Rice growers and contractors who must plant many hectares in a few weeks can no longer find enough skilled drivers. They need a driverless eight-row rice transplanter that keeps its own line, plants mat-raised seedlings and places fertiliser beside each row. One attendant on the bank watches it and hands in seedlings. A loader may stand on it while it is halted.

It works in water and mud up to 250 mm deep over a hard pan, where resistance can reach 30% of the laden weight. Rows are 300 mm apart. Mats measure 580 × 280 mm and weigh 7 kg. Whatever bridges the gap to the bank must not stay out ahead while the machine turns.

The maker is a farm-machinery workshop that welds and machines. It will build 30 a year. It can cut round gears only, and a special tool must repay itself within 90 machines.

| Need | Target or limit |
|---|---|
| Planting speed | at least 1.5 m/s |
| Clearance between the wheels | at least 400 mm |
| Hill spacing | 160, 180 and 210 mm, within 5% |
| Planting depth | adjustable, 25 to 45 mm |
| One wheel in a 100 mm rut | planter stays level |
| Planter lifted | 400 mm above the mud |
| Load | 20 mats and 60 kg of fertiliser |
| Gap to the bank | 0.7 m |
| Dry mass | at most 1,050 kg |
| Height at the shed door | at most 2.2 m |
| Error from the planned line | at most 50 mm |
| Headland turn | into the next pass without reversing |
| Emergency stop | from either side and remotely, to ISO 13850; wheels held without power |
| Work on one filling | 6 hours |
| Loader standing on the deck | 1,000 N |
| Factory cost | at most €45,000 |

**Design reasoning**

**What the mud asks for**

At the mass limit, with the required load, the machine weighs 1,050 + 140 + 60 = 1,250 kg. Thirty per cent of that is 3.7 kN of pull, or 5.5 kW at the wheels at 1.5 m/s. Hills 160 mm apart at that speed mean 9.4 picks a second in every row.

| Choice | Taken | Rejected |
|---|---|---|
| Power | diesel and hydrostatic drive | battery: about 45 kWh for 6 hours, some 300 kg, which breaks the mass limit |
| Axles | raised, with gears down to the wheels | straight axle: a 650 mm wheel puts its centre at 325 mm, under the 400 mm needed |
| Planting | rotors with two arms | single crank arm: 562 rpm, against 281 |
| Claw attitude | round gears with slot and crank | non-circular gears: the shop cannot cut them |
| Mat rails | one end tray folds over, the other under | both stacked above: 1.74 + 2 × 0.25 = 2.24 m, too high |

**Four driven wheels under a high frame**

The front wheels are 650 mm and the rear 950 mm across. A track of 1,200 mm puts them midway between rows. Both axles lie at 610 mm. Bevel gears in the front knuckles and spur gears at the rear lead down to the wheels. Beside the wheels the front knuckles reach down to 325 − 102 = 223 mm and the rear drop cases to 475 − 134 = 341 mm. Elsewhere the lowest point under the chassis is a tie-rod bolt, which ends at 438 mm.

The 16.6 kW engine drives the hydrostatic unit by belt. Its motor gives 43 N m at 140 bar. Through 20 : 68 that is 146 N m at the propeller shaft, and 3.9 kN at the wheels after losses. The planter's drive can take up to 40 × 15 / 25 = 24 N m of this, so hard going calls on the pressure up to the 200 bar relief, where the pull is about 5.5 kN, or 4.8 kN while the planter takes its full share, against the 3.7 kN needed. The shaft turns at 459 rpm, which gives 1.64 m/s.

The lifted planter unloads the steered wheels. A 92 kg steel bar 360 mm ahead of the front axle puts back 92 × 1,560 / 1,200 = 120 kg.

**Keeping a line without a driver**

A satellite receiver with local correction sets the position. The antenna stands 1.62 m up, so one degree of roll moves it 28 mm, over half the permitted error. An inertial unit therefore sits on the same plate.

| Axis | Needs | Has |
|---|---|---|
| Steering | 195 N m at the kingpin, if one wheel drags 1.5 kN more at 130 mm; about 350 N m at the sector at full lock | 1.27 × 30 × 10.5 = 400 N m at the sector before friction, and double for short peaks |
| Lift | planter plus 112 kg of mats | 3.1 kN m; 5.8 kN at the hitch at full height, or 480 kg besides the mats; the planter's mass has to be summed against it |
| Planter roll | 154 N m from 112 kg of mats at stroke end, plus the platform's own shift | 2,500 N × 0.17 m = 425 N m |
| Rail fold | 26 N m, one end tray loaded | 14 × 5 = 70 N m |

Each kingpin turns in two tapered roller bearings. The lift cylinder gives 19.6 kN at 100 bar on a shortest arm of 178 mm. That is 3.5 kN m, of which I count on 3.1 after friction. The planter rolls on a 45 mm shaft: an estimated 550 N m over 8,900 mm³ is about 62 MPa, and 110 MPa in the shoulder's fillet. Its fatigue life under jolts has yet to be calculated.

**A claw path from round gears**

Sun, idler and planet all have 30 teeth, so the planet keeps its attitude as the rotor turns. A slot in it drives a 12 mm crank on the arm, whose axis lies 6 mm nearer the rotor's middle. The arm swings asin(6/12) = 30° each way. The claw meets the mat at a dip of about 25° and stands near 70° in the soil.

Four chain cases carry two rotors each. The seedling platform moves 280 mm on a screw of 28 mm lead: ten turns, hence 20 picks a stroke. The belts then feed the mat by 10 mm. One mat gives 58 × 20 = 1,160 hills.

Three floats ride on the mud. Moving their pins sets the depth, and a feeler on the middle float reads the height.

**Fertiliser and seedlings**

Eight fluted rolls meter from two hoppers. The blower's 34 l/s gives each row 4.25 l/s, or 15 m/s in a 19 mm hose. Each opener lies 45 mm beside its row.

Three trays in line on each side reach about 0.87 m past the bumper. As one end tray rises the other sinks, so they nearly balance and a small worm-gear motor folds them.

**What 30 machines a year will pay for**

| Pieces | Material | Process, and what it asks |
|---|---|---|
| Frame, links, planter beam | S235, S355 | sawn or laser-cut, welded; sleeves where bolts cross tubes |
| Gear, chain and rotor cases | aluminium 6061-T6 | milled from block; open halves, most of them located by dowels |
| Spur gears and shafts of the travel drive | 42CrMo4 | turned; gears hobbed, hardened, bores ground |
| Hood, nose, engine cover | ASA | vacuum-formed; even wall, drafted sides |
| Floats, tank | HDPE | rotationally moulded; hollow, rounded |
| Floor, rail trays | PP | laser-cut; trays bent hot from flat sheet |
| Guide rails, platform channels | aluminium 6063-T6 | extruded; one constant section |
| Claws | stainless 420 | laser-cut, hardened, tips ground |
| Meter housings | PA12 | printed; air passages built in |
| Meter rolls | acetal | moulded; tapered hollow |

The cost aim rules out casting dies and large injection moulds. The small meter roll alone may be worth an injection mould: eight a machine make 720 over 90 machines. Whether this mould, the forming moulds and the extrusion dies repay themselves in that time isn't shown; tool prices must settle it. Engine, hydrostatic unit, bevel gears, actuators and guidance electronics are bought.

**Wires, hoses and access**

Except for the starter's two, the cables that pass the floor do so at one slotted plate. They run under the deck and along the side members, and follow an upper lift link to the planter. The fertiliser hoses bow outward, which leaves slack for lift and roll.

The welded chassis first takes the rear axle, take-off, front axle and engine. Tank, steering, lift, deck and electronics follow, then wheels, planter, hoppers and rails. Planting units slide on from the sides. A hatch with wing screws opens the dash to the fuses.

**Check against the brief**

| Target | Verdict |
|---|---|
| Speed | to be tested in mud; 1.64 m/s without slip |
| Clearance | missed beside the wheels, where the front knuckles reach down to 223 mm and the rear drop cases to 341 mm; 438 mm elsewhere under the chassis. A front wheel's axis is itself only 325 mm up, so will the buyer accept 438 mm between the knuckles and between the drop cases? |
| Hill spacing | to be tested; 160, 179 and 211 mm without slip |
| Depth | met, about 20 to 50 mm |
| Rut | missed at first; 6° of travel covers the 4.8° needed, but at 3.4°/s the correction takes 1.4 s, or about 2 m of ground. A hydraulic cylinder with a position sensor, on the lift pump, must replace the roll actuator, at the cost of a second valve; its speed has to be worked out from a wheel's drop, with the lift drawing oil too |
| Lifted planter | height met with the planter level, openers about 450 mm above the mud; the planter's mass must still be summed against the lift |
| Load | met; 24 mats and 70 kg |
| Gap to bank | met, 0.87 m; folded for turning, the rails still stand about 0.2 m past the bumper, but less far out than the antenna |
| Dry mass | met on an estimate of 855 kg; summed pieces may come nearer 920 kg |
| Height | met; 1.99 m folded, 2.12 m while folding |
| Line error | to be tested |
| Headland turn | to be tested in mud; three forward arcs end 2.4 m across, in the next pass |
| Stops | two side buttons, one on the dash and a radio stop; conformity to be tested |
| Wheels held | met; spring-applied brake, 150 N m, about 4.4 kN at the wheels, as much as 1,250 kg push down a 21° slope |
| Six hours | to be tested; about 28 l at an estimated 3 l/h |
| Loader | to be tested; the floor is 8 mm thick, the slotted fenders only 4 mm, so their bending between the joists must be calculated first |
| Cost | not costed; formed covers, milled cases and bought drives serve it, but parts and hours must be priced before release |

A plain half circle would miss the next pass, because 45° of lock at the inner wheel puts the turning centre 1,200 + 470 = 1,670 mm from the machine's middle. Passes would lie 3.34 m apart, not 2.4 m, and the machine would have to reverse once. The guidance therefore swings out first, away from the next pass, by acos((1.67 + 1.2) / 3.34) = 31°. It then loops round the other way by 180 + 2 × 31 = 242° and swings back by 31°. All three arcs are driven forwards, and they end 2 × (3.34 × cos 31° − 1.67) = 2.4 m across. That takes √(3.34² − (1.67 + 1.2)²) = 1.7 m more headland than a half circle, plus what it rolls while the wheels swing from lock to lock, and has to be tried in mud.

Other weak spots stay open:

- Nothing detects people or obstacles, so the attendant must watch. That is not enough: sensors round the machine and on its deck must halt it, with their range worked out from its stopping distance. They must share the alternator's last 6 A with the roll cylinder's valve and the recharging of the battery; if a count of the currents shows that to be too little, a larger alternator is needed.
- Two mats in a lane overhang its top by 145 mm. The lane extensions must grow by as much, if they still clear the hoppers when lifted.
- Lanes of halted rows must be left empty, because their belts keep feeding. A way to slacken the belts of each pair of rows must be added.
- If one side's mats run out first, 56 kg at 0.74 m takes 407 N m of the roll actuator's 425, before the platform's own weight. The new cylinder must be sized for both.
- Steady electrical load is about 34 A of the alternator's 40 A, so the battery carries steering peaks.
- The hexagon fits in the rotors, the washer room at the lift links and the monitor post's fit need proving on the first machine.

The model that follows still lacks the sensors, the roll cylinder with its valve, the longer lanes and the belt release. These, the open sums and tests above, the trial of the forward loop and the buyer's answer on clearance hold up its release.

design.py (build123d, millimetres) builds the pieces and their assembly, and ends with product, the parts list, where each made piece names the folder of its shop programs. Part 1 of 7:

FILE: design.py
"""Driverless eight-row rice transplanter. x to its left, y to its rear, z up; origin on the hardpan under the front axle."""
from contextlib import contextmanager, nullcontext
from functools import cache
from math import acos, asin, atan2, copysign, cos, degrees, dist, hypot, pi, radians, sin, sqrt, tan

from build123d import *


# ---------------------------------------------------------------- fits, threads, finishes
SIDES = (1, -1)
SIDE = {1: "left", -1: "right"}
LEAD_IN, PRESS, RUN, K6, GLUE_LINE = 0.5, 0.04, 0.08, 0.015, 0.1
PLUG_THREAD, SUCTION_THREAD = 14, 22  # fine, for oil plugs and ports to ISO 9974
PITCH = {3: 0.5, 4: 0.7, 5: 0.8, 6: 1, 8: 1.25, 10: 1.5, 12: 1.75, PLUG_THREAD: 1.5, SUCTION_THREAD: 1.5}
KEYS = {14: (5, 5, 3), 20: (6, 6, 3.5), 25: (8, 7, 4), 35: (10, 8, 5)}  # DIN 6885: width, height, depth in the shaft
KEY_LENGTH, LONG_KEY = {14: 12, 20: 25, 25: 20, 35: 25}, 32
TWIN = (0, 90)  # every hub of the travel drive has two keys, at these angles
RIVET_HOLE, SLEEVE_HOLE = {5: 7, 6: 9, 10: 13}, 16.2  # for a rivet nut of that thread; for the sleeve round an M10 bolt that crosses a tube
WHITE, BLUE, NAVY, GREY, DARK, RED = (f"{c} plastic" for c in ("#f6f6f4", "#1f6ae0", "#1c3fa8", "#737a86", "#24262e", "#c8141e"))
BLACK_PAINT, WHITE_PAINT, BLUE_PAINT = "black paint", "white paint", "#2448b0 paint"
S235, S355, C45, ALLOY, SHEET_ALLOY, STAINLESS = "mild steel S235", "structural steel S355", "steel C45", "aluminium 6061-T6", "aluminium 5052-H32", "stainless steel 304"
GEAR_STEEL, PROFILE_ALLOY, ACETAL = "alloy steel 42CrMo4", "aluminium 6063-T6", "acetal (POM)"  # 42CrMo4 comes quenched and tempered
UP, DOWN, LEFT, RIGHT, FRONT, REAR = (0, 0, 1), (0, 0, -1), (1, 0, 0), (-1, 0, 0), (0, -1, 0), (0, 1, 0)

# ---------------------------------------------------------------- main sizes
TRACK, WHEELBASE, FRONT_WHEEL, REAR_WHEEL = 1200, 1200, 650, 950
ROWS, ROW_PITCH, MAT_KG, HOPPER_KG = 8, 300, 7, 35
DECK_Z, FLOOR_T, REAR_DECK_Z = 790, 8, 1030  # the rear lugs have 50 of mud room all round
FLOOR_Z = DECK_Z + FLOOR_T
MEMBER_X, MEMBER_Z, MEMBER_Y = 363, 730, (-470, 1390)
AXLE_Z, KINGPIN_X, COLUMN_Y = 610, 470, -184
PROP_X, PTO_X = -46, -185
RAIL_X, RAIL_Y, RAIL_Z, TRAY_PITCH = 820, -470, 1697, 660
POST_X, POST_Y = 587, (-315, 35)
HOPPER_X, HOPPER_Y, HOPPER_Z = 440, 1375, 1510

# ---------------------------------------------------------------- features that many pieces share
CUT = Mode.SUBTRACT
PIECES = {}


def title(make):
    return make.__name__[5:].replace("_", " ").capitalize()


def made(material, finish, **more):
    """Enters a made piece in the parts list."""
    def enter(make):
        PIECES[title(make)] = {"folder": make.__name__[5:], "material": material, "finish": finish, **more}
        return cache(make)
    return enter


def bought(name, finish=None, grams=None, material="steel", **more):
    """Enters a bought piece in the parts list."""
    def enter(make):
        PIECES[title(make)] = {"bought": name, **({"finish": finish, "grams": grams, "material": material} if finish else {}), **more}
        return cache(make)
    return enter


def tapped(d, points, z0, z1, plane=Plane.XY):
    """The list of a piece's tapped holes."""
    return [{"male": False, "d": d, "pitch": PITCH[d], "from": list(plane.from_local_coords((*p, z0))), "to": list(plane.from_local_coords((*p, z1)))} for p in points]


def polar(r, angle, about=(0, 0)):
    return about[0] + r * cos(radians(angle)), about[1] + r * sin(radians(angle))


def ring(r, count, start=0, about=(0, 0)):
    return [polar(r, start + 360 * k / count, about) for k in range(count)]


def corners(x, y, about=(0, 0)):
    return [(about[0] + i * x, about[1] + j * y) for i in SIDES for j in SIDES]


def both(half):
    """A whole outline from its half at +x."""
    return half + [(-p[0], *p[1:]) for p in reversed(half) if p[0]]


def rounded_path(points, radii, closed):
    """Lines through the points, with an arc at each corner that has a radius."""
    stations = []
    for k, (p, r) in enumerate(zip(points, radii)):
        if not r or not closed and k in (0, len(points) - 1):
            stations.append((p,))
            continue
        a, b = (points[k - 1] - p).normalized(), (points[(k + 1) % len(points)] - p).normalized()
        half = radians(a.get_angle(b)) / 2
        stations.append((p + a * (r / tan(half)), p + (a + b).normalized() * (r / sin(half) - r), p + b * (r / tan(half))))
    edges = []
    for here, then in zip(stations, stations[1:] + stations[:closed]):
        if len(here) == 3:
            edges.append(Edge.make_three_point_arc(*here))
        if (then[0] - here[-1]).length > 1e-6:
            edges.append(Edge.make_line(here[-1], then[0]))
    return Wire(edges)


def outline(points, r=0):
    """A sketch through corners (x, y) or (x, y, radius)."""
    return Face(rounded_path([Vector(*p[:2]) for p in points], [p[2] if len(p) > 2 else r for p in points], True))


def oblong(x0, x1, y0, y1, r=0):
    return outline([(x0, y0), (x1, y0), (x1, y1), (x0, y1)], r)


def pierced(sketch, windows):
    return Face(sketch.outer_wire(), [w.outer_wire() for w in windows])


def discs(d, points):
    return [Pos(*p[:2]) * Face(Wire.make_circle(d / 2)) for p in points]


def hexagon(flats, about=(0, 0)):
    return outline(ring(flats / sqrt(3), 6, 0, about))


def belt_line(*circles):
    """A sketch drawn tight round circles (x, y, radius), listed anticlockwise."""
    pairs = list(zip(circles, circles[1:] + circles[:1]))
    normals = [degrees(atan2(b[1] - a[1], b[0] - a[0]) - acos((a[2] - b[2]) / dist(a[:2], b[:2]))) for a, b in pairs]
    edges = []
    for k, (a, b) in enumerate(pairs):
        start, sweep_angle = normals[k - 1], (normals[k] - normals[k - 1]) % 360
        edges.append(Edge.make_three_point_arc(*(polar(a[2], start + sweep_angle * f, a) for f in (0, 0.5, 1))))
        edges.append(Edge.make_line(polar(a[2], normals[k], a), polar(b[2], normals[k], b)))
    return Face(Wire(edges))


def pad(sketches, z0, z1, mode=Mode.ADD, plane=Plane.XY):
    """Extrudes one sketch or several from z0 to z1 of a plane."""
    sketches = sketches if isinstance(sketches, list) else [sketches]
    add([Solid.extrude(plane.offset(z0) * s, plane.z_dir * (z1 - z0)) for s in sketches], mode=mode)


def block(x0, x1, y0, y1, z0, z1, r=0, mode=Mode.ADD):
    pad(oblong(x0, x1, y0, y1, r), z0, z1, mode)


def boss(d, z0, z1, points=((0, 0),), plane=Plane.XY, mode=Mode.ADD):
    pad(discs(d, points), z0, z1, mode, plane)


def holes(d, z0, z1, points=((0, 0),), plane=Plane.XY):
    boss(d, z0, z1, points, plane, CUT)


def turned(profile, mode=Mode.ADD, at=Location()):
    """Revolves corners (diameter, z) or (diameter, z, radius) about z."""
    add(at * Solid.revolve(Plane.XZ * outline([(p[0] / 2, *p[1:]) for p in profile]), 360, Axis.Z), mode=mode)


def stepped(z0, *steps):
    """A shaft from z0 through steps (diameter, to z), with a lead-in at both ends."""
    profile, z = [], z0
    for d, to in steps:
        profile += [(d, z), (d, to)]
        z = to
    (d0, _), (d1, _) = profile[0], profile[-1]
    turned([(0, z0), (d0 - 2 * LEAD_IN, z0), (d0, z0 + LEAD_IN), *profile[1:-1], (d1, z - LEAD_IN), (d1 - 2 * LEAD_IN, z), (0, z)])


def seat(d, mouth, floor, points=((0, 0),), plane=Plane.XY):
    """A bore with a lead-in at its mouth."""
    for p in points:
        turned([(0, mouth), (d + 2 * LEAD_IN, mouth), (d, mouth + copysign(LEAD_IN, floor - mouth)), (d, floor), (0, floor)], CUT, plane.location * Pos(*p))


def box_tube(w, h, wall, z0, z1):
    pad(oblong(-w / 2, w / 2, -h / 2, h / 2, 1.5 * wall), z0, z1)
    pad(oblong(wall - w / 2, w / 2 - wall, wall - h / 2, h / 2 - wall, wall / 2), z0, z1, CUT)


def bent(points, d, wall, radius):
    """Tube, or rod if wall is 0, bent through the points."""
    path = rounded_path([Vector(p) for p in points], [radius] * len(points), False)
    start = Plane(points[0], z_dir=Vector(points[1]) - Vector(points[0]))
    sweep(Face(Wire.make_circle(d / 2, start), [Wire.make_circle(d / 2 - wall, start)] if wall else []), path)


def strip(points, t, radius):
    """The section of a sheet t thick whose middle runs through the points, bent at that inside radius."""
    line = [Vector(*p) for p in points]
    ways = [(b - a).normalized() for a, b in zip(line, line[1:])]
    sides = {1: [], -1: []}
    for p, a, b in zip(line, ways[:1] + ways, ways + ways[-1:]):
        normal, turn = Vector(0, 0, 1).cross(a + b) / (1 + a.dot(b)), a.cross(b).Z
        for s in SIDES:
            q = p + normal * (s * t / 2)
            sides[s].append((q.X, q.Y, 0 if abs(turn) < 1e-9 else radius + t * (turn * s < 0)))
    return outline(sides[-1] + sides[1][::-1])


def inset(points, by):
    """The corners (x, y, radius) of an anticlockwise outline, moved inward."""
    out = []
    for k, (x, y, r) in enumerate(points):
        p = Vector(x, y)
        a, b = (p - Vector(*points[k - 1][:2])).normalized(), (Vector(*points[(k + 1) % len(points)][:2]) - p).normalized()
        q = p + Vector(0, 0, 1).cross(a + b) * (by / (1 + a.dot(b)))
        out.append((q.X, q.Y, r and r - copysign(by, a.cross(b).Z * by)))
    return out


def key_outline(d, length):
    w, half = KEYS[d][0], (length or KEY_LENGTH[d]) / 2
    return belt_line((0, w / 2 - half, w / 2), (0, half - w / 2, w / 2))


def key_seat(d, z, length=0, turns=(0,)):
    """The seats of parallel keys; the first is at +x of a shaft."""
    for turn in turns:
        pad(key_outline(d, length), d / 2 - KEYS[d][2], d, CUT, Plane(up(z) * spin(turn) * Plane.YZ.location))


def keyway(d):
    """Width and reach from the axis of the keyway in a hub."""
    w, h, depth = KEYS[d]
    return w + 0.04, d / 2 + h - depth + 0.3


def keyed_bore(shaft, z0, z1, tight=0, turns=(0,)):
    (w, to), d = keyway(shaft), shaft - tight
    turned([(0, z0), (d + 2 * LEAD_IN, z0), (d, z0 + LEAD_IN), (d, z1 - LEAD_IN), (d + 2 * LEAD_IN, z1), (0, z1)], CUT)
    for turn in turns:
        pad(spin(turn) * oblong(0, to, -w / 2, w / 2), z0, z1, CUT)


def flank(module, teeth, backlash):
    """(radius, half the tooth's angle) from root to tip of a 20 degree involute."""
    r = module * teeth / 2
    base, root = r * cos(radians(20)), r - 1.25 * module
    involute = lambda radius: tan(a := acos(min(base / radius, 1))) - a
    half = (pi * module / 2 - backlash) / (2 * r) + involute(r)
    low = max(base, root)
    radii = [root] * (root < base) + [low + (r + module - low) * f for f in (0, 0.5, 1)]
    return [(radius, degrees(half - involute(radius))) for radius in radii]


def thinning(module):
    """What comes off each tooth for backlash; the planting rotors' fine gears are cut closer."""
    return module * (0.08 if module >= 2 else 0.04)


def spur_teeth(module, teeth):
    """The sketch of a spur gear, with a tooth on +x."""
    side, edges = flank(module, teeth, thinning(module)), []
    for k in range(teeth):
        up, down = ([polar(r, 360 * k / teeth + s * a) for r, a in side] for s in (-1, 1))
        for points in (up, down):
            edges += [Edge.make_line(*points[:2])] * (len(points) == 4) + [Edge.make_three_point_arc(*points[-3:])]
        edges += [Edge.make_line(up[-1], down[-1]), Edge.make_line(down[0], polar(side[0][0], 360 * (k + 1) / teeth - side[0][1]))]
    return Face(Wire(edges))


def draped(core, wall):
    """The sheet that lies on a forming core, trimmed at z = 0."""
    add(core.offset_3d(None, wall))
    add(core, mode=CUT)
    split(bisect_by=Plane.XY)


def draped_section(points, wall, radius, y0, y1):
    """A sheet of one section (x, z), from y0 to y1."""
    pad(strip(points, wall, radius), -y1, -y0, plane=Plane.XZ)


# ---------------------------------------------------------------- the assembly plan: places, bodies, joins and order
SHAPES, PLACES, BOXES, FITTED = {}, {}, {}, {}
BODIES, JOINS, JOINTS, COUPLES, LOOPS, FOLLOWERS, SPRINGS, DRIVES, STOPS, HOSES = {"frame": []}, [], [], [], [], [], [], [], [], []
BENCHES = [[]]


def across(x, y, z, s=1):
    """A place whose z points to the left (s = -1: right) and whose y is up."""
    return Plane((x, y, z), x_dir=(0, s, 0), z_dir=(s, 0, 0)).location


def aft(x, y, z, s=1):
    """A place whose z points to the rear (s = -1: front) and whose y is up."""
    return Plane((x, y, z), x_dir=(-s, 0, 0), z_dir=(0, s, 0)).location


FLIP = Rot(180, 0, 0)
TWIN_FLIP = FLIP * Rot(0, 0, -TWIN[1])  # turned over so that twin keys change places


def spin(angle):
    return Rot(0, 0, angle)


def up(z):
    return Pos(0, 0, z)


def point(place, *local):
    return [round(v, 4) for v in (place * Pos(*(local or (0, 0, 0)))).position]


def direction(place, local=UP):
    return [round(v, 6) + 0 for v in (place * Pos(*local)).position - place.position]


def meshed(driver, driver_teeth, place, teeth, contact):
    """The place of a gear, turned until its teeth lie in the gaps of the one that drives it."""
    phases, tangents = [], []
    for at, count in ((driver, driver_teeth), (place, teeth)):
        local = (at.inverse() * Pos(*contact)).position
        phases.append(atan2(local.Y, local.X) * count / (2 * pi))
        tangents.append(Vector(direction(at, (-local.Y, local.X, 0))))
    wanted = 0.5 + copysign(1, tangents[0].dot(tangents[1])) * phases[0]
    return place * spin(((phases[1] - wanted + 0.5) % 1 - 0.5) * 360 / teeth)


@cache
def extent(name):
    box = SHAPES[name].bounding_box(optimal=False)
    return [(x, y, z) for x in (box.min.X, box.max.X) for y in (box.min.Y, box.max.Y) for z in (box.min.Z, box.max.Z)]


def join(kind, these, those):
    """Joins each of these copies to each of those that it reaches."""
    JOINS.extend([a, b, kind] for a in these for b in those if a != b and all(p[0] < q[1] + 0.6 and q[0] < p[1] + 0.6 for p, q in zip(BOXES[a], BOXES[b])))


def lay(make, places, body="frame", name=None):
    """Enters copies of a piece at their places, and gives their names."""
    name, names = name or title(make), []
    SHAPES[name] = make()
    for place in places if isinstance(places, list) else [places]:
        PLACES.setdefault(name, []).append(place)
        names.append(f"{name}-{len(PLACES[name])}")
        BOXES[names[-1]] = [(min(v), max(v)) for v in zip(*(point(place, *c) for c in extent(name)))]
    BODIES.setdefault(body, []).extend(names)
    FITTED.update({copy: (body, BENCHES[-1]) for copy in names})
    return names


def step(names, way=UP, **how):
    """One step of the order; unless told otherwise, a piece travels its own length."""
    length = max(sum(abs(w) * (high - low) for w, (low, high) in zip(way, BOXES[name])) if name in BOXES else 100 for name in names)
    BENCHES[-1].append({"put": names, **({} if "path" in how or "in_place" in how else {"from": list(way), "travel": min(round(length) + 1, 150)}), **how})
    return names


def fit(make, places, body="frame", way=None, name=None, singly=False, **how):
    """Puts copies on. Each comes along its own z, unless a way is given; weld=, press= and so on name what it is joined to."""
    places = places if isinstance(places, list) else [places]
    names, steps = lay(make, places, body, name), {}
    for kind in ("weld", "press", "glue", "snap", "crimp"):
        join(kind, names, how.pop(kind, []))
    for copy, place in zip(names, places):
        steps.setdefault((tuple(way or direction(place)), singly and copy), []).append(copy)
    for (comes, _), together in steps.items():
        step(together, comes, **how)
    return names


@contextmanager
def bench(name, way=UP, **how):
    """What is fitted inside is built aside, and goes on as one."""
    BENCHES.append([])
    yield
    steps = BENCHES.pop()
    BENCHES[-1].append({"group": name, "steps": steps})
    step([f"@{name}"], way, **how)


def hinge(name, on, place, **more):
    """A body of that name turns about the z of the place."""
    JOINTS.append({"name": name, "type": "hinge", "on": on, "moves": name, "at": point(place), "axis": direction(place), **more})
    return name


def slide(name, on, place, **more):
    return hinge(name, on, place, type="slide", **more)


def geared(follows, drive, between, teeth, driver_teeth, contact):
    """Two gears in mesh; the sense follows from how each moves where they touch."""
    moves = [Vector(j["axis"]).cross(Vector(contact) - Vector(j["at"])) for name in (follows, drive) for j in JOINTS if j["name"] == name]
    COUPLES.append({"follows": follows, "drive": drive, "ratio": copysign(driver_teeth / teeth, moves[0].dot(moves[1])), "between": between})


def copies(name):
    return [place * SHAPES[name] for place in PLACES[name]]


# ---------------------------------------------------------------- standard parts
CAP, BUTTON, BOLT, TAPPING, GRUB = "ISO4762", "ISO7380", "ISO4017", "TAPPING", "ISO4026"
SCREW_NAMES = {CAP: "Cap screw", BUTTON: "Button screw", BOLT: "Bolt", TAPPING: "Tapping screw", GRUB: "Set screw"}
HEADS = {CAP: {6: (10, 6), 8: (13, 8)}, BUTTON: {3: (5.7, 1.65), 4: (7.6, 2.2), 5: (9.5, 2.75), 6: (10.5, 3.3)},
         BOLT: {5: (8, 3.5), 6: (10, 4), 8: (13, 5.3), 10: (16, 6.4), 12: (18, 7.5)}, TAPPING: {2.9: (5.6, 2.4), 4.2: (8, 3.4)}}
BEARINGS = {6004: (20, 42, 12), 6006: (30, 55, 13), 6204: (20, 47, 14), 6205: (25, 52, 15), 6207: (35, 72, 17), 6806: (30, 42, 7), 6905: (25, 42, 9), 32910: (50, 72, 15)}


@cache
def make_screw(kind, d, length):
    with BuildPart() as p:
        boss(d, -length, 0)
        across_head, high = HEADS.get(kind, {}).get(d, (d, 0))
        if kind == BOLT:
            pad(hexagon(across_head), 0, high)
        else:
            if high:
                turned([(0, 0), (across_head, 0), (across_head, high * (0.9 if kind == CAP else 0.35)), (across_head * (0.9 if kind == CAP else 0.5), high), (0, high)])
            pad(hexagon(d * (0.75 if kind == CAP else 0.5)), high - 0.4 * d, high, CUT)
    return p.part


def pattern(place, points):
    return [at * Pos(*p) for at in (place if isinstance(place, list) else [place]) for p in points]


def screws(kind, d, length, place, points=((0, 0),), body="frame", grip=0, into=(), **how):
    """Screws whose heads bear on the place's xy plane. Beyond a grip each has a lock nut, or a rivet nut in a piece named by into.
    Those without a lock nut go in with thread locker. Hexagon bolts are of class 10.9."""
    size, places = f"{'M' * (kind != TAPPING)}{d}x{length}", pattern(place, points)
    PIECES[name := f"{SCREW_NAMES[kind]} {size}"] = {"bought": f"{kind} {size}"}
    if into:
        rivet_nuts(d, [at * up(-grip) for at in places], into)
    names = fit(lambda: make_screw(kind, d, length), places, body, name=name, **(how if "path" in how else {"travel": length + 1, **how}))
    if grip and not into:
        nuts(LOCK_NUT, d, [at * up(-grip) * FLIP for at in places], body, travel=length - grip + 1, singly=True)
    return names


LOCK_NUT, THIN_NUT = "ISO7040", "ISO4035"
NUTS = {LOCK_NUT: ("Lock nut", {10: (16, 11.4)}), THIN_NUT: ("Thin nut", {12: (18, 6)})}  # across, height
RIVET_NUTS = {5: (10, 5.5), 6: (12, 6.5), 10: (18, 10)}  # length as set, length of the thread


@cache
def make_nut(kind, d):
    across_nut, high = NUTS[kind][1][d]
    with BuildPart() as p:
        pad(hexagon(across_nut), 0, high)
        holes(d, 0, high)
    return p.part


def nuts(kind, d, places, body="frame", **how):
    PIECES[name := f"{NUTS[kind][0]} M{d}"] = {"bought": f"{kind} M{d}"}
    return fit(lambda: make_nut(kind, d), places, body, name=name, **how)


def setting_bolt(name, tip, face, body):
    """An M10 x 60 whose tip stands at the place; its nut locks it against a face so far behind."""
    with bench(name, direction(tip), travel=round(face) + 2):
        bolt = screws(BOLT, 10, 60, tip * up(60), body=body)
        nuts(LOCK_NUT, 10, tip * up(face), body, way=direction(tip, DOWN), travel=60)
    return bolt


@cache
def make_rivet_nut(d):
    length, thread = RIVET_NUTS[d]
    with BuildPart() as p:
        turned([(d, -length), (RIVET_HOLE[d], -length), (RIVET_HOLE[d], 0), (d + 0.8, 0), (d + 0.8, thread - length), (d, thread - length)])
    return p.part


def rivet_nuts(d, places, pieces):
    """They are set in the walls of those pieces once these are welded and coated."""
    length, thread = RIVET_NUTS[d]
    PIECES[name := f"Rivet nut M{d}"] = {"bought": f"blind rivet nut M{d}, countersunk head, knurled, for walls of 2 to 4", "material": "steel", "finish": "zinc steel",
                                         "grams": round(0.0062 * (RIVET_HOLE[d] ** 2 - d ** 2) * length, 1), "threads": tapped(d, [(0, 0)], thread - length, -length)}
    welded = {copy for *pair, kind in JOINS if kind == "weld" for copy in pair}
    for host in [copy for copy in BOXES if copy.rsplit("-", 1)[0] in pieces]:
        body, steps = FITTED[host]
        here = [at for at in places if all(low < v < high for v, (low, high) in zip(point(at, 0, 0, -1), BOXES[host]))]
        ready = 1 + max(k for k, entry in enumerate(steps) if (welded | {host}) & set(entry.get("put", ())))
        BENCHES.append([])
        fit(lambda: make_rivet_nut(d), here, body, name=name, crimp=[host])
        steps[ready:ready] = BENCHES.pop()


@bought("screw plug M14x1.5 with captive NBR seal to ISO 9974, hexagon socket 6", "zinc steel", 18, threads=[{"male": True, "d": 14, "pitch": 1.5, "from": [0, 0, 0], "to": [0, 0, -12]}])
def make_oil_plug():
    with BuildPart() as p:
        boss(14, -12, 0)
        boss(19, 0, 3)
        pad(hexagon(6), -4, 3, CUT)
    return p.part


def oil_plugs(place, points, body="frame"):
    """The filler and the drain of a gear case."""
    fit(make_oil_plug, pattern(place, points), body)


@cache
def make_ring(bore, outside, width):
    with BuildPart() as p:
        boss(outside, 0, width)
        holes(bore, 0, width)
    return p.part


def ring_part(name, sold_as, sizes, places, body="frame", material="steel", **how):
    """Washers, bushes, seals and spacers."""
    density = {"steel": 7.85, "bronze": 8.5, "rubber NBR": 2.5, "aluminium": 2.7}[material]
    grams = round(pi / 4 * (sizes[1] ** 2 - sizes[0] ** 2) * sizes[2] * density / 1000, 1)
    PIECES[name] = {"bought": sold_as, "material": material, "finish": "black rubber" if "rubber" in material else material, "grams": grams}
    return fit(lambda: make_ring(*sizes), places, body, name=name, **how)


def bearing(number, place, shaft_body, housing_body, shaft=(), housing=(), **how):
    """A tapered roller bearing, or a ball bearing with two rubber seals, that stands on the place; gives its inner and its outer ring."""
    bore, outside, width = BEARINGS[number]
    middle, rings = round(bore + (0.64 if number == 6006 else 0.32) * (outside - bore), 1), []
    for part, sizes, body in (("inner", (bore, middle, width), shaft_body), ("outer", (middle + 0.1, outside, width), housing_body)):
        PIECES[name := f"Bearing {number} {part}"] = {"bought": f"BEARING {number}"} if number in (6004, 6204, 6205) else {
            "bought": (f"tapered roller bearing {number}" if number > 30000 else f"ball bearing {number}-2RS") + f", {bore} x {outside} x {width}", "material": "steel", "finish": "steel", "grams": round((sizes[1] ** 2 - sizes[0] ** 2) * width * 0.0042)}
        rings.append(lay(lambda: make_ring(*sizes), place, body, name))
    step(rings[0] + rings[1], how.pop("way", direction(place)), **how)
    join("press", rings[0], shaft)
    join("press", rings[1], housing)
    return rings


@cache
def make_key(d, length):
    _, h, depth = KEYS[d]
    with BuildPart() as p:
        pad(key_outline(d, length), d / 2 - depth, d / 2 - depth + h, plane=Plane.YZ)
    return p.part


def key(d, place, body, shaft, length=0, turns=(0,)):
    """It sits tight in a P9 seat."""
    (w, h, _), length = KEYS[d], length or KEY_LENGTH[d]
    PIECES[name := f"Key {w}x{length}"] = {"bought": f"parallel key DIN 6885 A {w} x {h} x {length}, tempered 42CrMo4", "material": "steel", "finish": "steel", "grams": round(w * h * length * 0.0073)}
    for at in (place * spin(turn) for turn in turns):
        fit(lambda: make_key(d, length), at, body, direction(at, LEFT), name, press=shaft, travel=h)


def twin_keys(seats, place, body, shaft):
    for d, z, *length in seats:
        key(d, place * up(z), body, shaft, *length, turns=TWIN)


def cross_pin(place, body, shaft):
    """A spring pin along the x of the place."""
    return ring_part("Spring pin 4x30", "spring pin ISO 8752 4 x 30", (2.4, 4, 30), place * Rot(0, 90, 0) * up(-15), body, press=shaft, travel=34)


@cache
def make_dowel(d, length):
    with BuildPart() as p:
        stepped(0, (d, length))
    return p.part


def dowel(d, length, places, body="frame", way=None, **how):
    PIECES[name := f"Dowel {d}x{length}"] = {"bought": f"hardened dowel pin ISO 8734 {d} x {length}", "material": "steel", "finish": "steel", "grams": round(0.0062 * d ** 2 * length, 1)}
    return fit(lambda: make_dowel(d, length), places, body, way, name, **how)


DOWEL, DOWEL_IN, DOWEL_OUT = 8, 9, 5  # two dowels line up the halves of each gear case
DOWEL_SLOT, DOWEL_FLOAT, DOWEL_SEAT = DOWEL + 0.05, 1, DOWEL_OUT + 1  # in the cover: the slot's width, its room at each end, and the depth of hole and slot


def dowel_seats(joint, points):
    """A cover has a reamed hole for the first dowel. The second stands in a slot that points at the first, and only keeps the cover from turning."""
    (x0, y0), (x1, y1) = points
    ends = [polar(s * DOWEL_FLOAT, degrees(atan2(y1 - y0, x1 - x0)), (x1, y1)) for s in SIDES]
    holes(DOWEL, joint, joint + DOWEL_SEAT, points[:1])
    pad(belt_line(*((*q, DOWEL_SLOT / 2) for q in ends)), joint, joint + DOWEL_SEAT, CUT)


def case_dowels(joint, points, case, body="frame"):
    """Both are pressed into the case; gives the one that is tight in the cover too."""
    return dowel(DOWEL, DOWEL_IN + DOWEL_OUT, pattern(joint * up(-DOWEL_IN), points), body, press=case)[:1]


@bought("grease nipple DIN 71412 A M6", "zinc steel", 3, threads=[{"male": True, "d": 6, "pitch": 1, "from": [0, 0, 0], "to": [0, 0, -5]}])
def make_grease_nipple():
    with BuildPart() as p:
        turned([(0, -5), (6, -5), (6, 3), (4.5, 5), (6.5, 7.5, 2), (3, 10), (0, 10)])
        pad(hexagon(7), 0, 3)
    return p.part


WASHERS = {6: ("Wide washer", "ISO 7093", (6.4, 18, 1.6)), 8: ("Side washer", "ISO 7093", (8.4, 24, 2)), 10: ("Large washer", "DIN 440 R", (11, 34, 3)), 12: ("Wheel washer", "DIN 1052", (14, 58, 6))}
KEEPERS = {10: (BUTTON, 6, 16), 20: (BOLT, 10, 25)}  # a pin's diameter: the screw of its keeper washer


def washers(d, places, body="frame", **how):
    name, standard, sizes = WASHERS[d]
    return ring_part(name, f"washer {standard}, " + " x ".join(map(str, sizes)), sizes, places, body, **how)


BUFFER, STAY_BUFFER = (10, 16, 6), (10.5, 32, 16)


def rubber_buffer(places, body="frame", **how):
    return ring_part("Rubber buffer", "rubber buffer ring 10 x 16 x 6, NBR 90", BUFFER, places, body, "rubber NBR", **how)


def stay_buffer(places, body="frame"):
    return ring_part("Stay buffer", "rubber spring 10.5 x 32 x 16, 70 Shore", STAY_BUFFER, places, body, "rubber NBR")


def lip_seal(place, body, **how):
    return ring_part("Lip seal", "double-lip shaft seal DIN 3760 AS 30 x 47 x 7, NBR", (30, 47, 7), place, body, "rubber NBR", **how)


def clevis_pin(d, grip):
    """A headed pin that stands down from z = 0, tapped for the screw of its keeper washer."""
    stepped(-grip - 0.1, (d - 2 * RUN, 0), (d + 8, 5))
    holes(KEEPERS[d][1], -grip - 0.1, min(KEEPERS[d][2] + 3 - grip, 5))


def pinned(make, d, grip, place, body="frame"):
    pin, tip = fit(make, place, body, travel=grip + 12), place * up(-grip - 0.1) * FLIP
    kind, thread, length = KEEPERS[d]
    washers(thread, tip, body)
    screws(kind, thread, length, tip * up(WASHERS[thread][2][2]), body=body)
    return pin


# ---------------------------------------------------------------- bumper, floor, steps and covers
WALL = 3
BUMPER_Z, BUMPER_REAR, BUMPER_WALL = 672, -338, 5
BUMPER_PLAN = [(0, -628, 420), (400, -556, 300), (590, -470, 95), (590, -150, 95)]
BUMPER_ROWS = [(-10, 0, 0), (58, 3, 6), (60, 22, 8), (DECK_Z - BUMPER_Z - BUMPER_WALL, 48, 18)]  # height, set back, radius: a ledge runs round it
BUMPER_SLOTS = [(s * 150, s * 250, 38) for s in SIDES]
CROSS_Y = {"bumper": -440, "front post": POST_Y[0], "rear post": POST_Y[1], "step": 315, "engine": 590}
OUTRIGGER_Y, FENDER_BAR_Y, REAR_BAR_Y = 815, 965, 1240
FLOOR_SCREWS = [(s * x, CROSS_Y[bar]) for s in SIDES for x, bar in ((215, "bumper"), (350, "bumper"), (530, "front post"), (330, "rear post"), (330, "step"), (530, "engine"))]
FLOOR_SEAM, SEAM_DEPTH = [(215, -424), (320, -205)], 1
VIEW_GRID = [(s * (408 + 34 * i), -85 + 44 * j) for s in SIDES for i in range(5) for j in range(14)]
NOSE_Y, NOSE_HALF, NOSE_RUN, DASH_Y = -545, 234, 450, -148
NOSE_ROWS = [(780, 0), (850, -17), (950, -5), (1030, 0), (1120, 0), (1240, 0), (1370, 0)]  # height, the tip's shift
NOSE_STATIONS = (410, 340, 270, 200, 140, 90, 50, 18, 0)
NOSE_FOOT_Y, FOOT_REACH = -215, 22
HOOD = Plane((0, NOSE_Y, 950), x_dir=(1, 0, 0), z_dir=(0, -1, 1))
HOOD_LENGTH, HOOD_KNOTS = 540, [28, 25.5, 22.5, 19, 15, 11, 6, 5, 3.6, 2.5]
HOOD_ROWS = [(-14, -14), (0, -3), (25, 13), (60, 33), (110, 58), (180, 90), (260, 121), (340, 141), (410, 146), (480, 135), (560, 108)]  # up the slope, crown
LAMP = [(46, 96, 9), (108, 150, 120), (166, 245, 200), (196, 350, 200), (200, 490, 9), (150, 372, 200), (52, 292, 14)]
LAMP_PLATE_Z, BULBS = 22, [(s * 112, 255) for s in SIDES]
DASH_DEPTH, DASH_TOP = 270, 1335
DASH_FEET = [(s * 110, DASH_Y + DASH_DEPTH - 25) for s in SIDES]
HATCH, HATCH_SCREWS = (-100, 100, 70, 220, 15), [(s * 114, 145) for s in SIDES]  # in the dash's rear face, to reach the main switch and the fuses
SIDE_STOP_X, SIDE_STOP_SCREWS = 895, [(-75, 0), (-45, 0)]  # under the rear steps, in reach from the ground at either side
STOP_BUTTON = (105, 1150)  # x, z on the dash's rear face
COVER_HALF, COVER_Y, COVER_TOP = 256, (604, 1175), 1120
COVER_SCREWS = [(s * 200, CROSS_Y["engine"]) for s in SIDES] + [(s * 270, OUTRIGGER_Y) for s in SIDES]
LOUVRES = [(-170 + 20 * k, 915, 1003) for k in range(14)]
GRILLE, RADIATOR_Y = [(20 * k - 150, 830, 1046) for k in range(16)], 1138  # 500 cm2 in the cover's rear wall
FENDER = [(748, FLOOR_Z + 2), (780, FLOOR_Z + 2), (FENDER_BAR_Y - 40, REAR_DECK_Z + 2), (REAR_BAR_Y + 15, REAR_DECK_Z + 2)]
FENDER_X, FENDER_HALF, FENDER_SHEET = 477, 190, (FENDER, 4, 20)  # a sheet: section, thickness, bend radius
FENDER_SCREWS = [(y, s * 150) for y in (FENDER_BAR_Y, REAR_BAR_Y) for s in SIDES]
STEP_X, STEP_T = (575, 972), 18
SIDE_STEP = [(STEP_X[0], 275, 5), (905, 275, 60), (STEP_X[1], 640, 300), (STEP_X[1], 893, 45), (678, 893, 5), (678, 744, 5), (STEP_X[0], 744, 5)]
SIDE_STEP_SCREWS = [(587, CROSS_Y["step"]), (876, CROSS_Y["step"]), (753, OUTRIGGER_Y), (959, OUTRIGGER_Y)]
REAR_STEP_X, REAR_STEP_Y = 825, (FENDER_BAR_Y + REAR_BAR_Y) / 2
REAR_STEP_SCREWS = corners(138, (REAR_BAR_Y - FENDER_BAR_Y) / 2)
TOWER_BOLTS = corners(55, 32, (0, COLUMN_Y))
FILLER, STARTER_HOLE, LOOM_SLOT = (-235, 440), (125, -222), (-78, 78, -58, -8, 6)  # the plastic floor laps the steel under it, so no cable meets a steel edge
FILLER_SCREWS = (39, 3, 90)
BATTERY_Y, BATTERY_BOLT_X = POST_Y[0], 138


@cache
def bumper_core():
    with BuildPart() as p:
        loft([up(z) * outline(inset(both(BUMPER_PLAN), back)) for z, back, _ in BUMPER_ROWS], ruled=True)
        for z, _, radius in BUMPER_ROWS[1:]:
            fillet([e for e in p.edges() if all(abs((e @ f).Z - z) < 0.01 for f in (0, 1))], radius)
    return p.part.solid()


def bumper_slots():
    return [belt_line((a, z, 7), (b, z, 7)) for a, b, z in BUMPER_SLOTS]


@made("ASA", "#e4e6ec plastic")
def make_bumper():
    with BuildPart() as p:
        draped(bumper_core(), BUMPER_WALL)
        block(-700, 700, BUMPER_REAR, 0, -20, 200, mode=CUT)
        holes(7, 0, 200, [s for s in FLOOR_SCREWS if s[1] < BUMPER_REAR])
        pad(bumper_slots(), 500, 700, CUT, Plane.XZ)
    return p.part


def floor_seams():
    return [belt_line(*((s * x, y, 2.5) for x, y in FLOOR_SEAM)) for s in SIDES]


@made("PP", "#2f66d0 plastic")
def make_floor():
    edge = outline(both([(0, -520, 0), (150, -488, 100), (400, -462, 200), (520, -415, 90), (570, -330, 60), (570, 775, 5), (522, 775, 10), (522, 828, 5), (245, 828, 5), (245, 615, 30)]))
    grid = [oblong(x - 13, x + 13, y - 18, y + 18) for x, y in VIEW_GRID]
    screw_holes = discs(7, FLOOR_SCREWS + COVER_SCREWS + [(s * BATTERY_BOLT_X, BATTERY_Y) for s in SIDES]) + discs(10, TOWER_BOLTS)
    with BuildPart() as p:
        pad(pierced(edge, grid + screw_holes + discs(40, [(0, COLUMN_Y), STARTER_HOLE]) + discs(60, [FILLER]) + [oblong(*LOOM_SLOT)] + discs(3.2, [point(at)[:2] for at in nose_feet()] + DASH_FEET + ring(*FILLER_SCREWS, FILLER))), 0, FLOOR_T)
        pad(floor_seams(), FLOOR_T - SEAM_DEPTH, FLOOR_T, CUT)
    return p.part


def nose_half_width(behind_tip):
    return NOSE_HALF * (1 - (1 - behind_tip / NOSE_RUN) ** 2.8) ** 0.8


def arched_loft(rows, wall, knots=None):
    """Lofts through arches, each given by its half at +x. With a wall, each point first moves out by that much, within its section."""
    arch = lambda half: Edge.make_spline(half + [Vector(-q.X, q.Y, q.Z) for q in half[-2::-1]], parameters=knots and [-t for t in knots] + [0] + knots[::-1])
    core = Solid.make_loft([Wire([line, Edge.make_line(line @ 1, line @ 0)]) for line in map(arch, rows)])
    if not wall:
        return core
    surface, lengthwise = max(core.faces(), key=lambda f: f.area), (rows[0][0] - rows[0][-1]).cross(Vector(LEFT)).normalized()
    outward = lambda n: (n - lengthwise * n.dot(lengthwise)) * (wall / (1 - n.dot(lengthwise) ** 2))
    return arched_loft([[q + outward(surface.normal_at(q)) for q in half] for half in rows], 0, knots)


@cache
def nose_core(wall=0):
    """The room inside the nose: level sections of one plan, with a chin at the tip."""
    return arched_loft([[Vector(nose_half_width(b), NOSE_Y + b + shift * (1 - b / NOSE_STATIONS[0]) ** 3, z) for b in NOSE_STATIONS] for z, shift in NOSE_ROWS], wall)


@cache
def hood_core(wall=0):
    """The room inside the hood: sections up its slope, with a raised band along the middle."""
    rows = []
    for u, crown in HOOD_ROWS:
        w, high = nose_half_width((u + 20) / sqrt(2)), crown + 20
        band = min(40 / w, 0.3)
        shares = (1, 0.975, 0.92, 0.82, 0.68, 0.52, band * 1.35, band * 1.15, band * 0.85, band * 0.6, 0)
        rows.append([Vector(w * f, u, high * (0.965 * (1 - f ** 2.6) ** 0.62 + 0.035 * (f < band)) - 20) for f in shares])
    return arched_loft(rows, wall, HOOD_KNOTS)


def lamp_outline(s, by=0):
    return outline([(s * x, y, r) for x, y, r in inset(LAMP, by)])


@made("ASA", WHITE)
def make_nose():
    with BuildPart() as p:
        add(nose_core(WALL))
        split(bisect_by=Plane.XY.offset(FLOOR_Z + 0.5))
        split(bisect_by=HOOD.offset(-1), keep=Keep.BOTTOM)
        split(bisect_by=Plane.XZ.offset(1 - DASH_Y))
        add(nose_core(), mode=CUT)
    return p.part


@made("ASA", BLUE)
def make_hood():
    with BuildPart() as p:
        add(hood_core(WALL))
        block(-300, 300, -50, HOOD_LENGTH, 0, 200, mode=Mode.INTERSECT)
        add(hood_core(), mode=CUT)
        pad([lamp_outline(s) for s in SIDES], 0, 200, CUT)
    return p.part


@cache
def lens_core(s):
    """The hood's shape, on drafted sides that reach down to the lamp plate."""
    with BuildPart() as p:
        loft([up(z) * lamp_outline(s, by) for z, by in ((-10, WALL - 0.3), (140, WALL + 2.5))], ruled=True)
        add(up(-LAMP_PLATE_Z) * hood_core(), mode=Mode.INTERSECT)
    return p.part.solid()


@made("PC", "clear")
def make_left_lens():
    with BuildPart() as p:
        draped(lens_core(1), WALL)
    return p.part


@made("PC", "clear")
def make_right_lens():
    with BuildPart() as p:
        add(make_left_lens().mirror(Plane.YZ))
    return p.part


@made("ASA", WHITE)
def make_lamp_plate():
    edge = both([(54, 92, 10), (114, 146, 100), (171, 243, 200), (201, 350, 200), (205, 474, 5), (186, 474, 5), (140, 384, 10)])
    return flat_piece(outline(edge), WALL, (28 + 2 * GLUE_LINE, BULBS))


def nose_feet():
    """Where two feet stand square to the nose's walls"""
    wall = max(nose_core().faces(), key=lambda f: f.area)
    spots = [wall.find_intersection_points(Axis((0, NOSE_FOOT_Y, FLOOR_Z + 21), (s, 0, 0))) for s in SIDES]
    spots = [max(found, key=lambda q: s * q[0].X) for s, found in zip(SIDES, spots)]
    return [Pos(at.X, at.Y, FLOOR_Z) * spin(degrees(atan2(normal.Y, normal.X)) - 90) * Pos(0, -FOOT_REACH - 3 * GLUE_LINE) for at, normal in spots]


HOOD_SCREWS, HOOD_SEAT_Z = [(x, COLUMN_Y - 14) for x in (-75, -100)], 1240


@made("PA12", DARK)
def make_hood_bracket():  # bonded under the crown, screwed to the steering tower
    seat_line = [point(HOOD.location, 0, u, LAMP_PLATE_Z)[1:] for u in (352, 390)]
    with BuildPart() as p:
        add(HOOD.location * up(-0.1) * hood_core())
        pad(outline([(COLUMN_Y, HOOD_SEAT_Z), (COLUMN_Y, HOOD_SEAT_Z + 8), (-290, HOOD_SEAT_Z + 8, 10), (-290, 1450), (-335, 1450), (-335, 1290), *seat_line]), -112, -63, Mode.INTERSECT, Plane.YZ)
        block(-112, -63, -295, COLUMN_Y, HOOD_SEAT_Z, HOOD_SEAT_Z + 8)
        holes(5.5, HOOD_SEAT_Z, HOOD_SEAT_Z + 8, HOOD_SCREWS)
    return p.part


def faceted_core(front_view, side_view, radius):
    """A forming core: what two views (x, z) and (y, z) share, with its edges rounded."""
    with BuildPart() as p:
        pad(outline(front_view), -2000, 2000, plane=Plane.XZ)
        pad(outline(side_view), -2000, 2000, Mode.INTERSECT, Plane.YZ)
        fillet([e for e in p.edges() if e.center().Z > side_view[0][1] + 1], radius)
    return p.part.solid()


@cache
def dash_core():
    """z runs to the rear, y up from the floor."""
    high, deep = DASH_TOP - FLOOR_Z, DASH_DEPTH - WALL
    return faceted_core(both([(NOSE_HALF, -10), (NOSE_HALF - 66, deep)]), [(-70, -10), (high, -10), (high - 12, 130), (high - 110, deep), (-45, deep)], 36)


@made("ASA", "#8d9098 plastic")
def make_dash():
    with BuildPart() as p:
        draped(dash_core(), WALL)
        block(-300, 300, -200, 0.5, -20, 400, mode=CUT)
        holes(22.3, 200, 400, [(-STOP_BUTTON[0], STOP_BUTTON[1] - FLOOR_Z)])  # 22 mm panel hole, IEC 60947-5-1
        holes(5, 200, 400, [(x, 30) for x, _ in DASH_FEET])
        holes(RIVET_HOLE[6], 200, 400, HATCH_SCREWS)
        block(*HATCH[:4], 200, 400, HATCH[4], CUT)
    return p.part


@made("ASA", "#8d9098 plastic")
def make_dash_hatch():
    return flat_piece(oblong(-126, 126, HATCH[2] - 12, HATCH[3] + 12, 15), WALL, (6.6, HATCH_SCREWS))


@made("PA12", DARK)
def make_dash_foot():
    with BuildPart() as p:
        pad(outline([(-10, 0), (FOOT_REACH, 0), (FOOT_REACH, 42), (10, 42), (10, 6, 3), (-10, 6)]), -12, 12, plane=Plane.YZ)
        holes(5, 0, 6)
        holes(3.2, -22, -10, [(0, 30)], Plane.XZ)
    return p.part


@cache
def engine_cover_core():
    (front, rear), high = COVER_Y, COVER_TOP - FLOOR_Z - WALL
    return faceted_core(both([(COVER_HALF, -10), (COVER_HALF - 17, high)]), [(front, -10), (rear, -10), (rear - 18, high), (front + 150, high), (front + 14, high - 70)], 32)


def louvres(slots=LOUVRES, width=10):
    return [belt_line((x, low - FLOOR_Z, width / 2), (x, high - FLOOR_Z, width / 2)) for x, low, high in slots]


def cover_grip():
    return belt_line((-32, COVER_Y[0] + 150, 6), (32, COVER_Y[0] + 150, 6))


@made("ASA", WHITE)
def make_engine_cover():
    with BuildPart() as p:
        draped(engine_cover_core(), WALL)
        split(bisect_by=Plane.XY.offset(0.5))
        pad(louvres(), -COVER_Y[0] - 40, -COVER_Y[0] + 10, CUT, Plane.XZ)
        pad(louvres(GRILLE, 14), -COVER_Y[1] - 10, -COVER_Y[1] + 40, CUT, Plane.XZ)
        pad(cover_grip(), 200, 400, CUT)
    return p.part


@made("PA12", WHITE)
def make_cover_foot():
    with BuildPart() as p:
        pad(outline([(-8, 0), (11.4, 0), (13, 30), (9, 30), (7.5, WALL, 2), (-8, WALL)]), -16, 16, plane=Plane.YZ)
        holes(6, 0, WALL)
    return p.part


@made("ASA", "#dcdde2 plastic")
def make_fender():
    """x runs to the rear."""
    with BuildPart() as p:
        draped_section(*FENDER_SHEET, -FENDER_HALF, FENDER_HALF)
        pad([belt_line((FENDER_BAR_Y + 23, y, 6), (FENDER_BAR_Y + 80, y, 6)) for y in range(-160, 161, 32)], REAR_DECK_Z - 5, REAR_DECK_Z + 5, CUT)
        holes(7, REAR_DECK_Z - 5, REAR_DECK_Z + 5, FENDER_SCREWS)
    return p.part


@made("PP", NAVY)
def make_side_step():
    cells = [(x, y) for x in range(614, 950, 41) for y in range(345, 870, 57) if x < 905 + (y - 300) * 0.18 - 32 and (y < 720 or x > 700)]
    with BuildPart() as p:
        pad(pierced(outline(SIDE_STEP), [oblong(x - 20, x + 11 - 8 * (x > 930), y - 23, y + 23) for x, y in cells] + discs(6, SIDE_STEP_SCREWS)), -STEP_T / 2, STEP_T / 2)
    return p.part


@made("PP", "#2450c0 plastic")
def make_rear_step():
    with BuildPart() as p:
        grid = [oblong(x - 16, x + 16, y - 20, y + 20) for x in range(-105, 106, 42) for y in range(-125, 126, 50)]
        pad(pierced(oblong(-153, 153, -162, 162, 14), grid + discs(6, REAR_STEP_SCREWS)), 0, STEP_T)
    return p.part


DECK_BARS = ("Bumper bar", "Post bar", "Step bar", "Engine bar", "Stub bar", "Fender bar", "Rear bar")

def fit_floor():
    fit(make_bumper, up(BUMPER_Z))
    fit(make_floor, up(DECK_Z))
    for length, under in ((20, 0), (30, BUMPER_WALL)):
        screws(BUTTON, 5, length, up(FLOOR_Z), [q for q in FLOOR_SCREWS if (q[1] < BUMPER_REAR) == bool(under)], grip=FLOOR_T + under, into=DECK_BARS)
    filler = Pos(*FILLER, FLOOR_Z)
    fit(make_deck_filler, filler)
    screws(TAPPING, 4.2, 19, filler * up(4), ring(*FILLER_SCREWS))
    fit(make_fuel_cap, filler)
    fit(make_side_step, [up(DECK_Z + STEP_T / 2) * Rot(0, 90 - 90 * s, 0) for s in SIDES], way=UP)
    screws(BUTTON, 5, 30, up(DECK_Z + STEP_T), [(s * x, y) for s in SIDES for x, y in SIDE_STEP_SCREWS], grip=STEP_T, into=DECK_BARS)
    steps = [Pos(s * REAR_STEP_X, REAR_STEP_Y, REAR_DECK_Z) for s in SIDES]
    fit(make_rear_step, steps)
    screws(BUTTON, 5, 30, [at * up(STEP_T) for at in steps], REAR_STEP_SCREWS, grip=STEP_T, into=DECK_BARS)
    fenders = [Pos(s * FENDER_X, 0, 0) * spin(90) for s in SIDES]
    fit(make_fender, fenders)
    screws(BUTTON, 5, 20, [at * up(REAR_DECK_Z + FENDER_SHEET[1]) for at in fenders], FENDER_SCREWS, grip=FENDER_SHEET[1], into=DECK_BARS)
    fit(make_dash_foot, [Pos(*at, FLOOR_Z) for at in DASH_FEET])
    screws(TAPPING, 4.2, 19, up(FLOOR_Z + 6), DASH_FEET)


@bought("LED work lamp insert 12 V 9 W, sealed, 28 mm stem with Superseal 2 socket", "chrome", 70, "aluminium")
def make_lamp():
    with BuildPart() as p:
        turned([(0, -6), (28, -6), (28, 0), (44, 0), (64, 30), (64, 36), (0, 44)])
        sockets("Lamp")
    return p.part


def fit_covers():
    with bench("nose", FRONT):
        nose = fit(make_nose, Pos())
        fit(make_dash_foot, nose_feet(), way=REAR, glue=nose)
    screws(TAPPING, 4.2, 19, [at * up(6) for at in nose_feet()], travel=20)
    at, inward = HOOD.location, direction(HOOD.location, DOWN)
    with bench("hood", UP):
        hood = fit(make_hood, at)
        bracket = fit(make_hood_bracket, Pos(), way=inward, glue=hood)
        with bench("lamps", inward):
            plate = fit(make_lamp_plate, at * up(LAMP_PLATE_Z - WALL), glue=bracket)
            fit(make_lamp, [at * Pos(*q, LAMP_PLATE_Z) for q in BULBS], glue=plate)
            for lens in (make_left_lens, make_right_lens):
                fit(lens, at * up(LAMP_PLATE_Z + GLUE_LINE), glue=plate)
    screws(BOLT, 5, 16, up(HOOD_SEAT_Z + 8), HOOD_SCREWS, travel=20)


def fit_last_covers():
    with bench("dash", REAR):
        fit(make_dash, aft(0, DASH_Y, FLOOR_Z))
        fit_stop_button(aft(STOP_BUTTON[0], DASH_Y + DASH_DEPTH, STOP_BUTTON[1]))
        face = aft(0, DASH_Y + DASH_DEPTH, FLOOR_Z)
        rivet_nuts(6, pattern(face, HATCH_SCREWS), ["Dash"])
        fit(make_dash_hatch, face)
        fit(make_wing_screw, pattern(face * up(WALL), HATCH_SCREWS))
    screws(TAPPING, 4.2, 19, aft(0, DASH_Y + DASH_DEPTH, FLOOR_Z), [(x, 30) for x, _ in DASH_FEET])
    with bench("engine cover"):
        cover = fit(make_engine_cover, up(FLOOR_Z))
        fit(make_cover_foot, [Pos(*q, FLOOR_Z) * spin(angle) for q, angle in zip(COVER_SCREWS, (0, 0, 90, -90))], glue=cover)
    screws(BUTTON, 5, 30, up(FLOOR_Z + WALL), COVER_SCREWS, grip=FLOOR_T + WALL, into=DECK_BARS)


# ---------------------------------------------------------------- antenna frame and centre pointer
HOOP_X, HOOP_FOOT_Z, TUBE = 262, 650, 22
HOOP_SIDE = [(MEMBER_Y[0] - 6, HOOP_FOOT_Z), (-606, HOOP_FOOT_Z), (-656, 1160), (-656, 1405), (-352, 1565)]
HOOP = [(HOOP_X, *q) for q in HOOP_SIDE] + [(-HOOP_X, *q) for q in HOOP_SIDE[::-1]]
HOOP_BAR = (HOOP_SIDE[2][0], 1366)
ANTENNA_Y, RADIO_Y, ANTENNA_Z = -808, -625, 1622
STALK = [(0, HOOP_BAR[0], HOOP_BAR[1] + TUBE / 2), (0, HOOP_BAR[0], 1440), (0, -712, 1550), (0, -712, ANTENNA_Z - 3)]
FRONT_ARM_KNEE = Pos(0, -668, HOOP_FOOT_Z) * Rot(19.5, 0, 0)
FRONT_ARM = [(0, MEMBER_Y[0] - 6, HOOP_FOOT_Z), *(tuple(point(FRONT_ARM_KNEE, 0, 0, along)) for along in (0, 940))]
POINTER = [tuple(point(FRONT_ARM_KNEE, 0, -ahead, along)) for ahead, along in ((17.5, 545), (17.5, 610), (70, 705), (70, 987))]
POINTER_TIP = 175
HOOP_TUBE, STALK_TUBE, FRONT_ARM_TUBE, POINTER_ROD = (HOOP, TUBE, 2, 45), (STALK, TUBE, 2, 45), (FRONT_ARM, 25, 3.5, 55), (POINTER, 10, 0, 20)  # way, diameter, wall, bend radius
FRONT_BOLTS, WEIGHT_BOLTS = ([(x, MEMBER_Z) for x in row] for row in ((-170, -45, 45, 170), (-255, 255)))


def tube_piece(points, d, wall, radius):
    with BuildPart() as p:
        bent(points, d, wall, radius)
    return p.part


@cache
def make_tube_plug(d, wall):
    with BuildPart() as p:
        stepped(-10, (d - 2 * wall, 0), (d, 3))
    return p.part


def plug_tubes(tube, points, d, wall, body="frame", ends=(0, -1)):
    """Closes the ends of each copy of a bent tube."""
    PIECES[name := f"Tube plug {d}"] = {"bought": f"ribbed tube plug {d} x {wall}", "material": "LDPE", "finish": DARK, "grams": 3}
    mouths = [Plane(points[k], z_dir=Vector(points[k]) - Vector(points[-2 if k else 1])).location for k in ends]
    for k, at in enumerate(PLACES[tube]):
        fit(lambda: make_tube_plug(d, wall), [at * mouth for mouth in mouths], body, name=name, press=[f"{tube}-{k + 1}"])


def round_bar(d, wall, length):
    """Tube, or rod if wall is 0, about its middle."""
    with BuildPart() as p:
        boss(d, -length / 2, length / 2)
        if wall:
            holes(d - 2 * wall, -length / 2, length / 2)
    return p.part


@made(S355, BLACK_PAINT)
def make_antenna_hoop():
    return tube_piece(*HOOP_TUBE)


@made(S235, BLACK_PAINT)
def make_hoop_bar():
    return round_bar(TUBE, 2, 2 * HOOP_X - TUBE)


@made(S355, BLACK_PAINT)
def make_antenna_stalk():
    return tube_piece(*STALK_TUBE)


@made(S235, BLACK_PAINT)
def make_antenna_plate():
    with BuildPart() as p:
        pad(outline(both([(30, ANTENNA_Y - 30, 20), (30, RADIO_Y - 70, 20), (50, RADIO_Y - 45, 10), (50, RADIO_Y + 45, 10)])), -3, 0)
        holes(16.5, -3, 0, [(0, ANTENNA_Y)])  # for the 5/8-11 UNC of survey antennas
        holes(5.5, -3, 0, [(s * 35, RADIO_Y) for s in SIDES])
    return p.part


@made(S355, BLACK_PAINT)
def make_front_plate():
    with BuildPart() as p:
        pad(outline(both([(290, HOOP_FOOT_Z - 22, 10), (290, HOOP_FOOT_Z + 25, 10), (195, MEMBER_Z + 22, 10)])), 0, 6)
        holes(11, 0, 6, FRONT_BOLTS)
    return p.part


@made(S355, BLACK_PAINT)
def make_front_arm():
    return tube_piece(*FRONT_ARM_TUBE)


@made(S355, BLACK_PAINT)
def make_pointer_rod():
    return tube_piece(*POINTER_ROD)


@made("PVC", RED)
def make_pointer_tip():
    with BuildPart() as p:
        turned([(0, 0), (18, 0), (26, 14), (26, POINTER_TIP - 4), (18, POINTER_TIP), (0, POINTER_TIP)])
        seat(10.3, 0, 28)
    return p.part


@bought("RTK GNSS survey antenna, 196 mm, 5/8-11 UNC mount, SMA socket", WHITE, 520, "ASA", threads=[{"male": False, "d": 15.9, "pitch": 2.309, "from": [0, 0, 0], "to": [0, 0, 22]}])
def make_antenna():
    with BuildPart() as p:
        turned([(0, 0), (44, 0), (50, 20), (196, 30, 4), (196, 46, 8), (110, 60, 150), (0, 60)])
        holes(15.9, 0, 22)
        sockets("Antenna")
    return p.part


@bought("hexagon bolt 5/8-11 UNC x 3/4", "zinc steel", 62, threads=[{"male": True, "d": 15.9, "pitch": 2.309, "from": [0, 0, 0], "to": [0, 0, -19]}])
def make_antenna_bolt():
    with BuildPart() as p:
        boss(15.9, -19, 0)
        pad(hexagon(23.8), 0, 10)
    return p.part


@bought("inertial unit, three gyros and accelerometers, 24 V 3 W, CAN, M12 socket", WHITE, 600, "ASA", threads=tapped(5, [(35, 0), (-35, 0)], 0, 12))
def make_inertial_unit():
    with BuildPart() as p:
        block(-52, 52, -52, 52, 0, 52, 8)
        fillet(p.edges().group_by(Axis.Z)[-1], 4)
        holes(5, 0, 12, [(35, 0), (-35, 0)])
        sockets("Inertial unit")
    return p.part


@bought("camera ball mount, 25 mm ball on a weld stud", "black paint", 90)
def make_ball_mount():
    with BuildPart() as p:
        boss(12, 0, 30)
        add(up(34) * Solid.make_sphere(12.5))
    return p.part


def fit_antenna_frame():
    plate_at = aft(0, MEMBER_Y[0], 0, -1)
    with bench("antenna frame", path=[[0, -60, 0], [0, 0, -90], [0, -200, 0]]):
        plate = fit(make_front_plate, plate_at)
        hoop = fit(make_antenna_hoop, Pos(), way=FRONT, weld=plate)
        bar = fit(make_hoop_bar, across(0, *HOOP_BAR), way=FRONT, weld=hoop)
        top_y, top_z = HOOP_SIDE[-1][0], HOOP_SIDE[-1][1] + TUBE / 2
        fit(make_holder_arm, aft(0, top_y, top_z + 20) * spin(90), way=UP, weld=hoop)  # a camera's shoe
        fit(make_ball_mount, Pos(HOOP_X - 48, top_y, top_z), weld=hoop)
        stalk = fit(make_antenna_stalk, Pos(), weld=bar)
        fit(make_antenna_plate, up(ANTENNA_Z), weld=stalk)
        arm = fit(make_front_arm, Pos(), way=FRONT, weld=plate)
        rod = fit(make_pointer_rod, Pos(), way=FRONT, weld=arm)
        plug_tubes("Front arm", FRONT_ARM, TUBE, 2, ends=[-1])  # it has the thinner tubes' bore
        fit(make_pointer_tip, Plane(POINTER[-1], z_dir=Vector(POINTER[-1]) - Vector(POINTER[-2])).location * up(-28 + GLUE_LINE), glue=rod)
        fit(make_antenna, Pos(0, ANTENNA_Y, ANTENNA_Z))
        fit(make_antenna_bolt, Pos(0, ANTENNA_Y, ANTENNA_Z - 3) * FLIP, travel=25)
        fit(make_inertial_unit, Pos(0, RADIO_Y, ANTENNA_Z))
        screws(BUTTON, 5, 10, Pos(0, RADIO_Y, ANTENNA_Z - 3) * FLIP, [(35, 0), (-35, 0)])
    screws(BOLT, 10, 60, plate_at * up(6), FRONT_BOLTS)


# ---------------------------------------------------------------- chassis, one weldment
MEMBER_W, MEMBER_H, BAR, WEIGHT_BAR = 40, 60, 30, 140
MEMBER_IN, MEMBER_OUT, MEMBER_TOP = MEMBER_X - MEMBER_W / 2, MEMBER_X + MEMBER_W / 2, MEMBER_Z + MEMBER_H / 2
AXLE_BOLTS, AXLE_SENSE = [(u, MEMBER_Z - AXLE_Z) for u in (-35, -10, 85, 110)], {0: -1, WHEELBASE: 1}  # spread against the wheels' torque, toward the machine's ends
JOIST, JOIST_X = 20, (94, 180, 290, 385, 459, 527)  # between them the floor spans 54 under its grid, 90 beside it and 168 behind the dash
FENDER_JOISTS, WALKWAY_X, WALKWAY_Y = (-144, -48, 48, 144), 325, (-225, -140, -48)  # the looms cross the side members between the last two bars
STUB_BAR, STUB_HOLE = REAR_DECK_Z - BAR - MEMBER_TOP, 19  # its length, and its first hole
BEARER_Y, BEARER_Z, MOUNT_X = (770, 1030), 500, (-280, 200)
PTO_Z, SPACING_BOLTS = BEARER_Z + 20 + 33.3, [(s * 47.5, 0) for s in SIDES]
TAIL_Y, BAR_Z, POST_BAR = MEMBER_Y[1] - 30, DECK_Z - BAR / 2, POST_X + 83
LIFT_Y, LIFT_Z, LIFT_GAP, UPRIGHT_X = 1425, 560, 300, 60
TANK_X, TANK_Y, TANK_Z = (-338, -122), (160, 682), (478, 755)
TANK_STRAPS, STRAP_BOLT_X = (CROSS_Y["step"], CROSS_Y["engine"]), -92
VALVE_AT = (215, MEMBER_TOP)
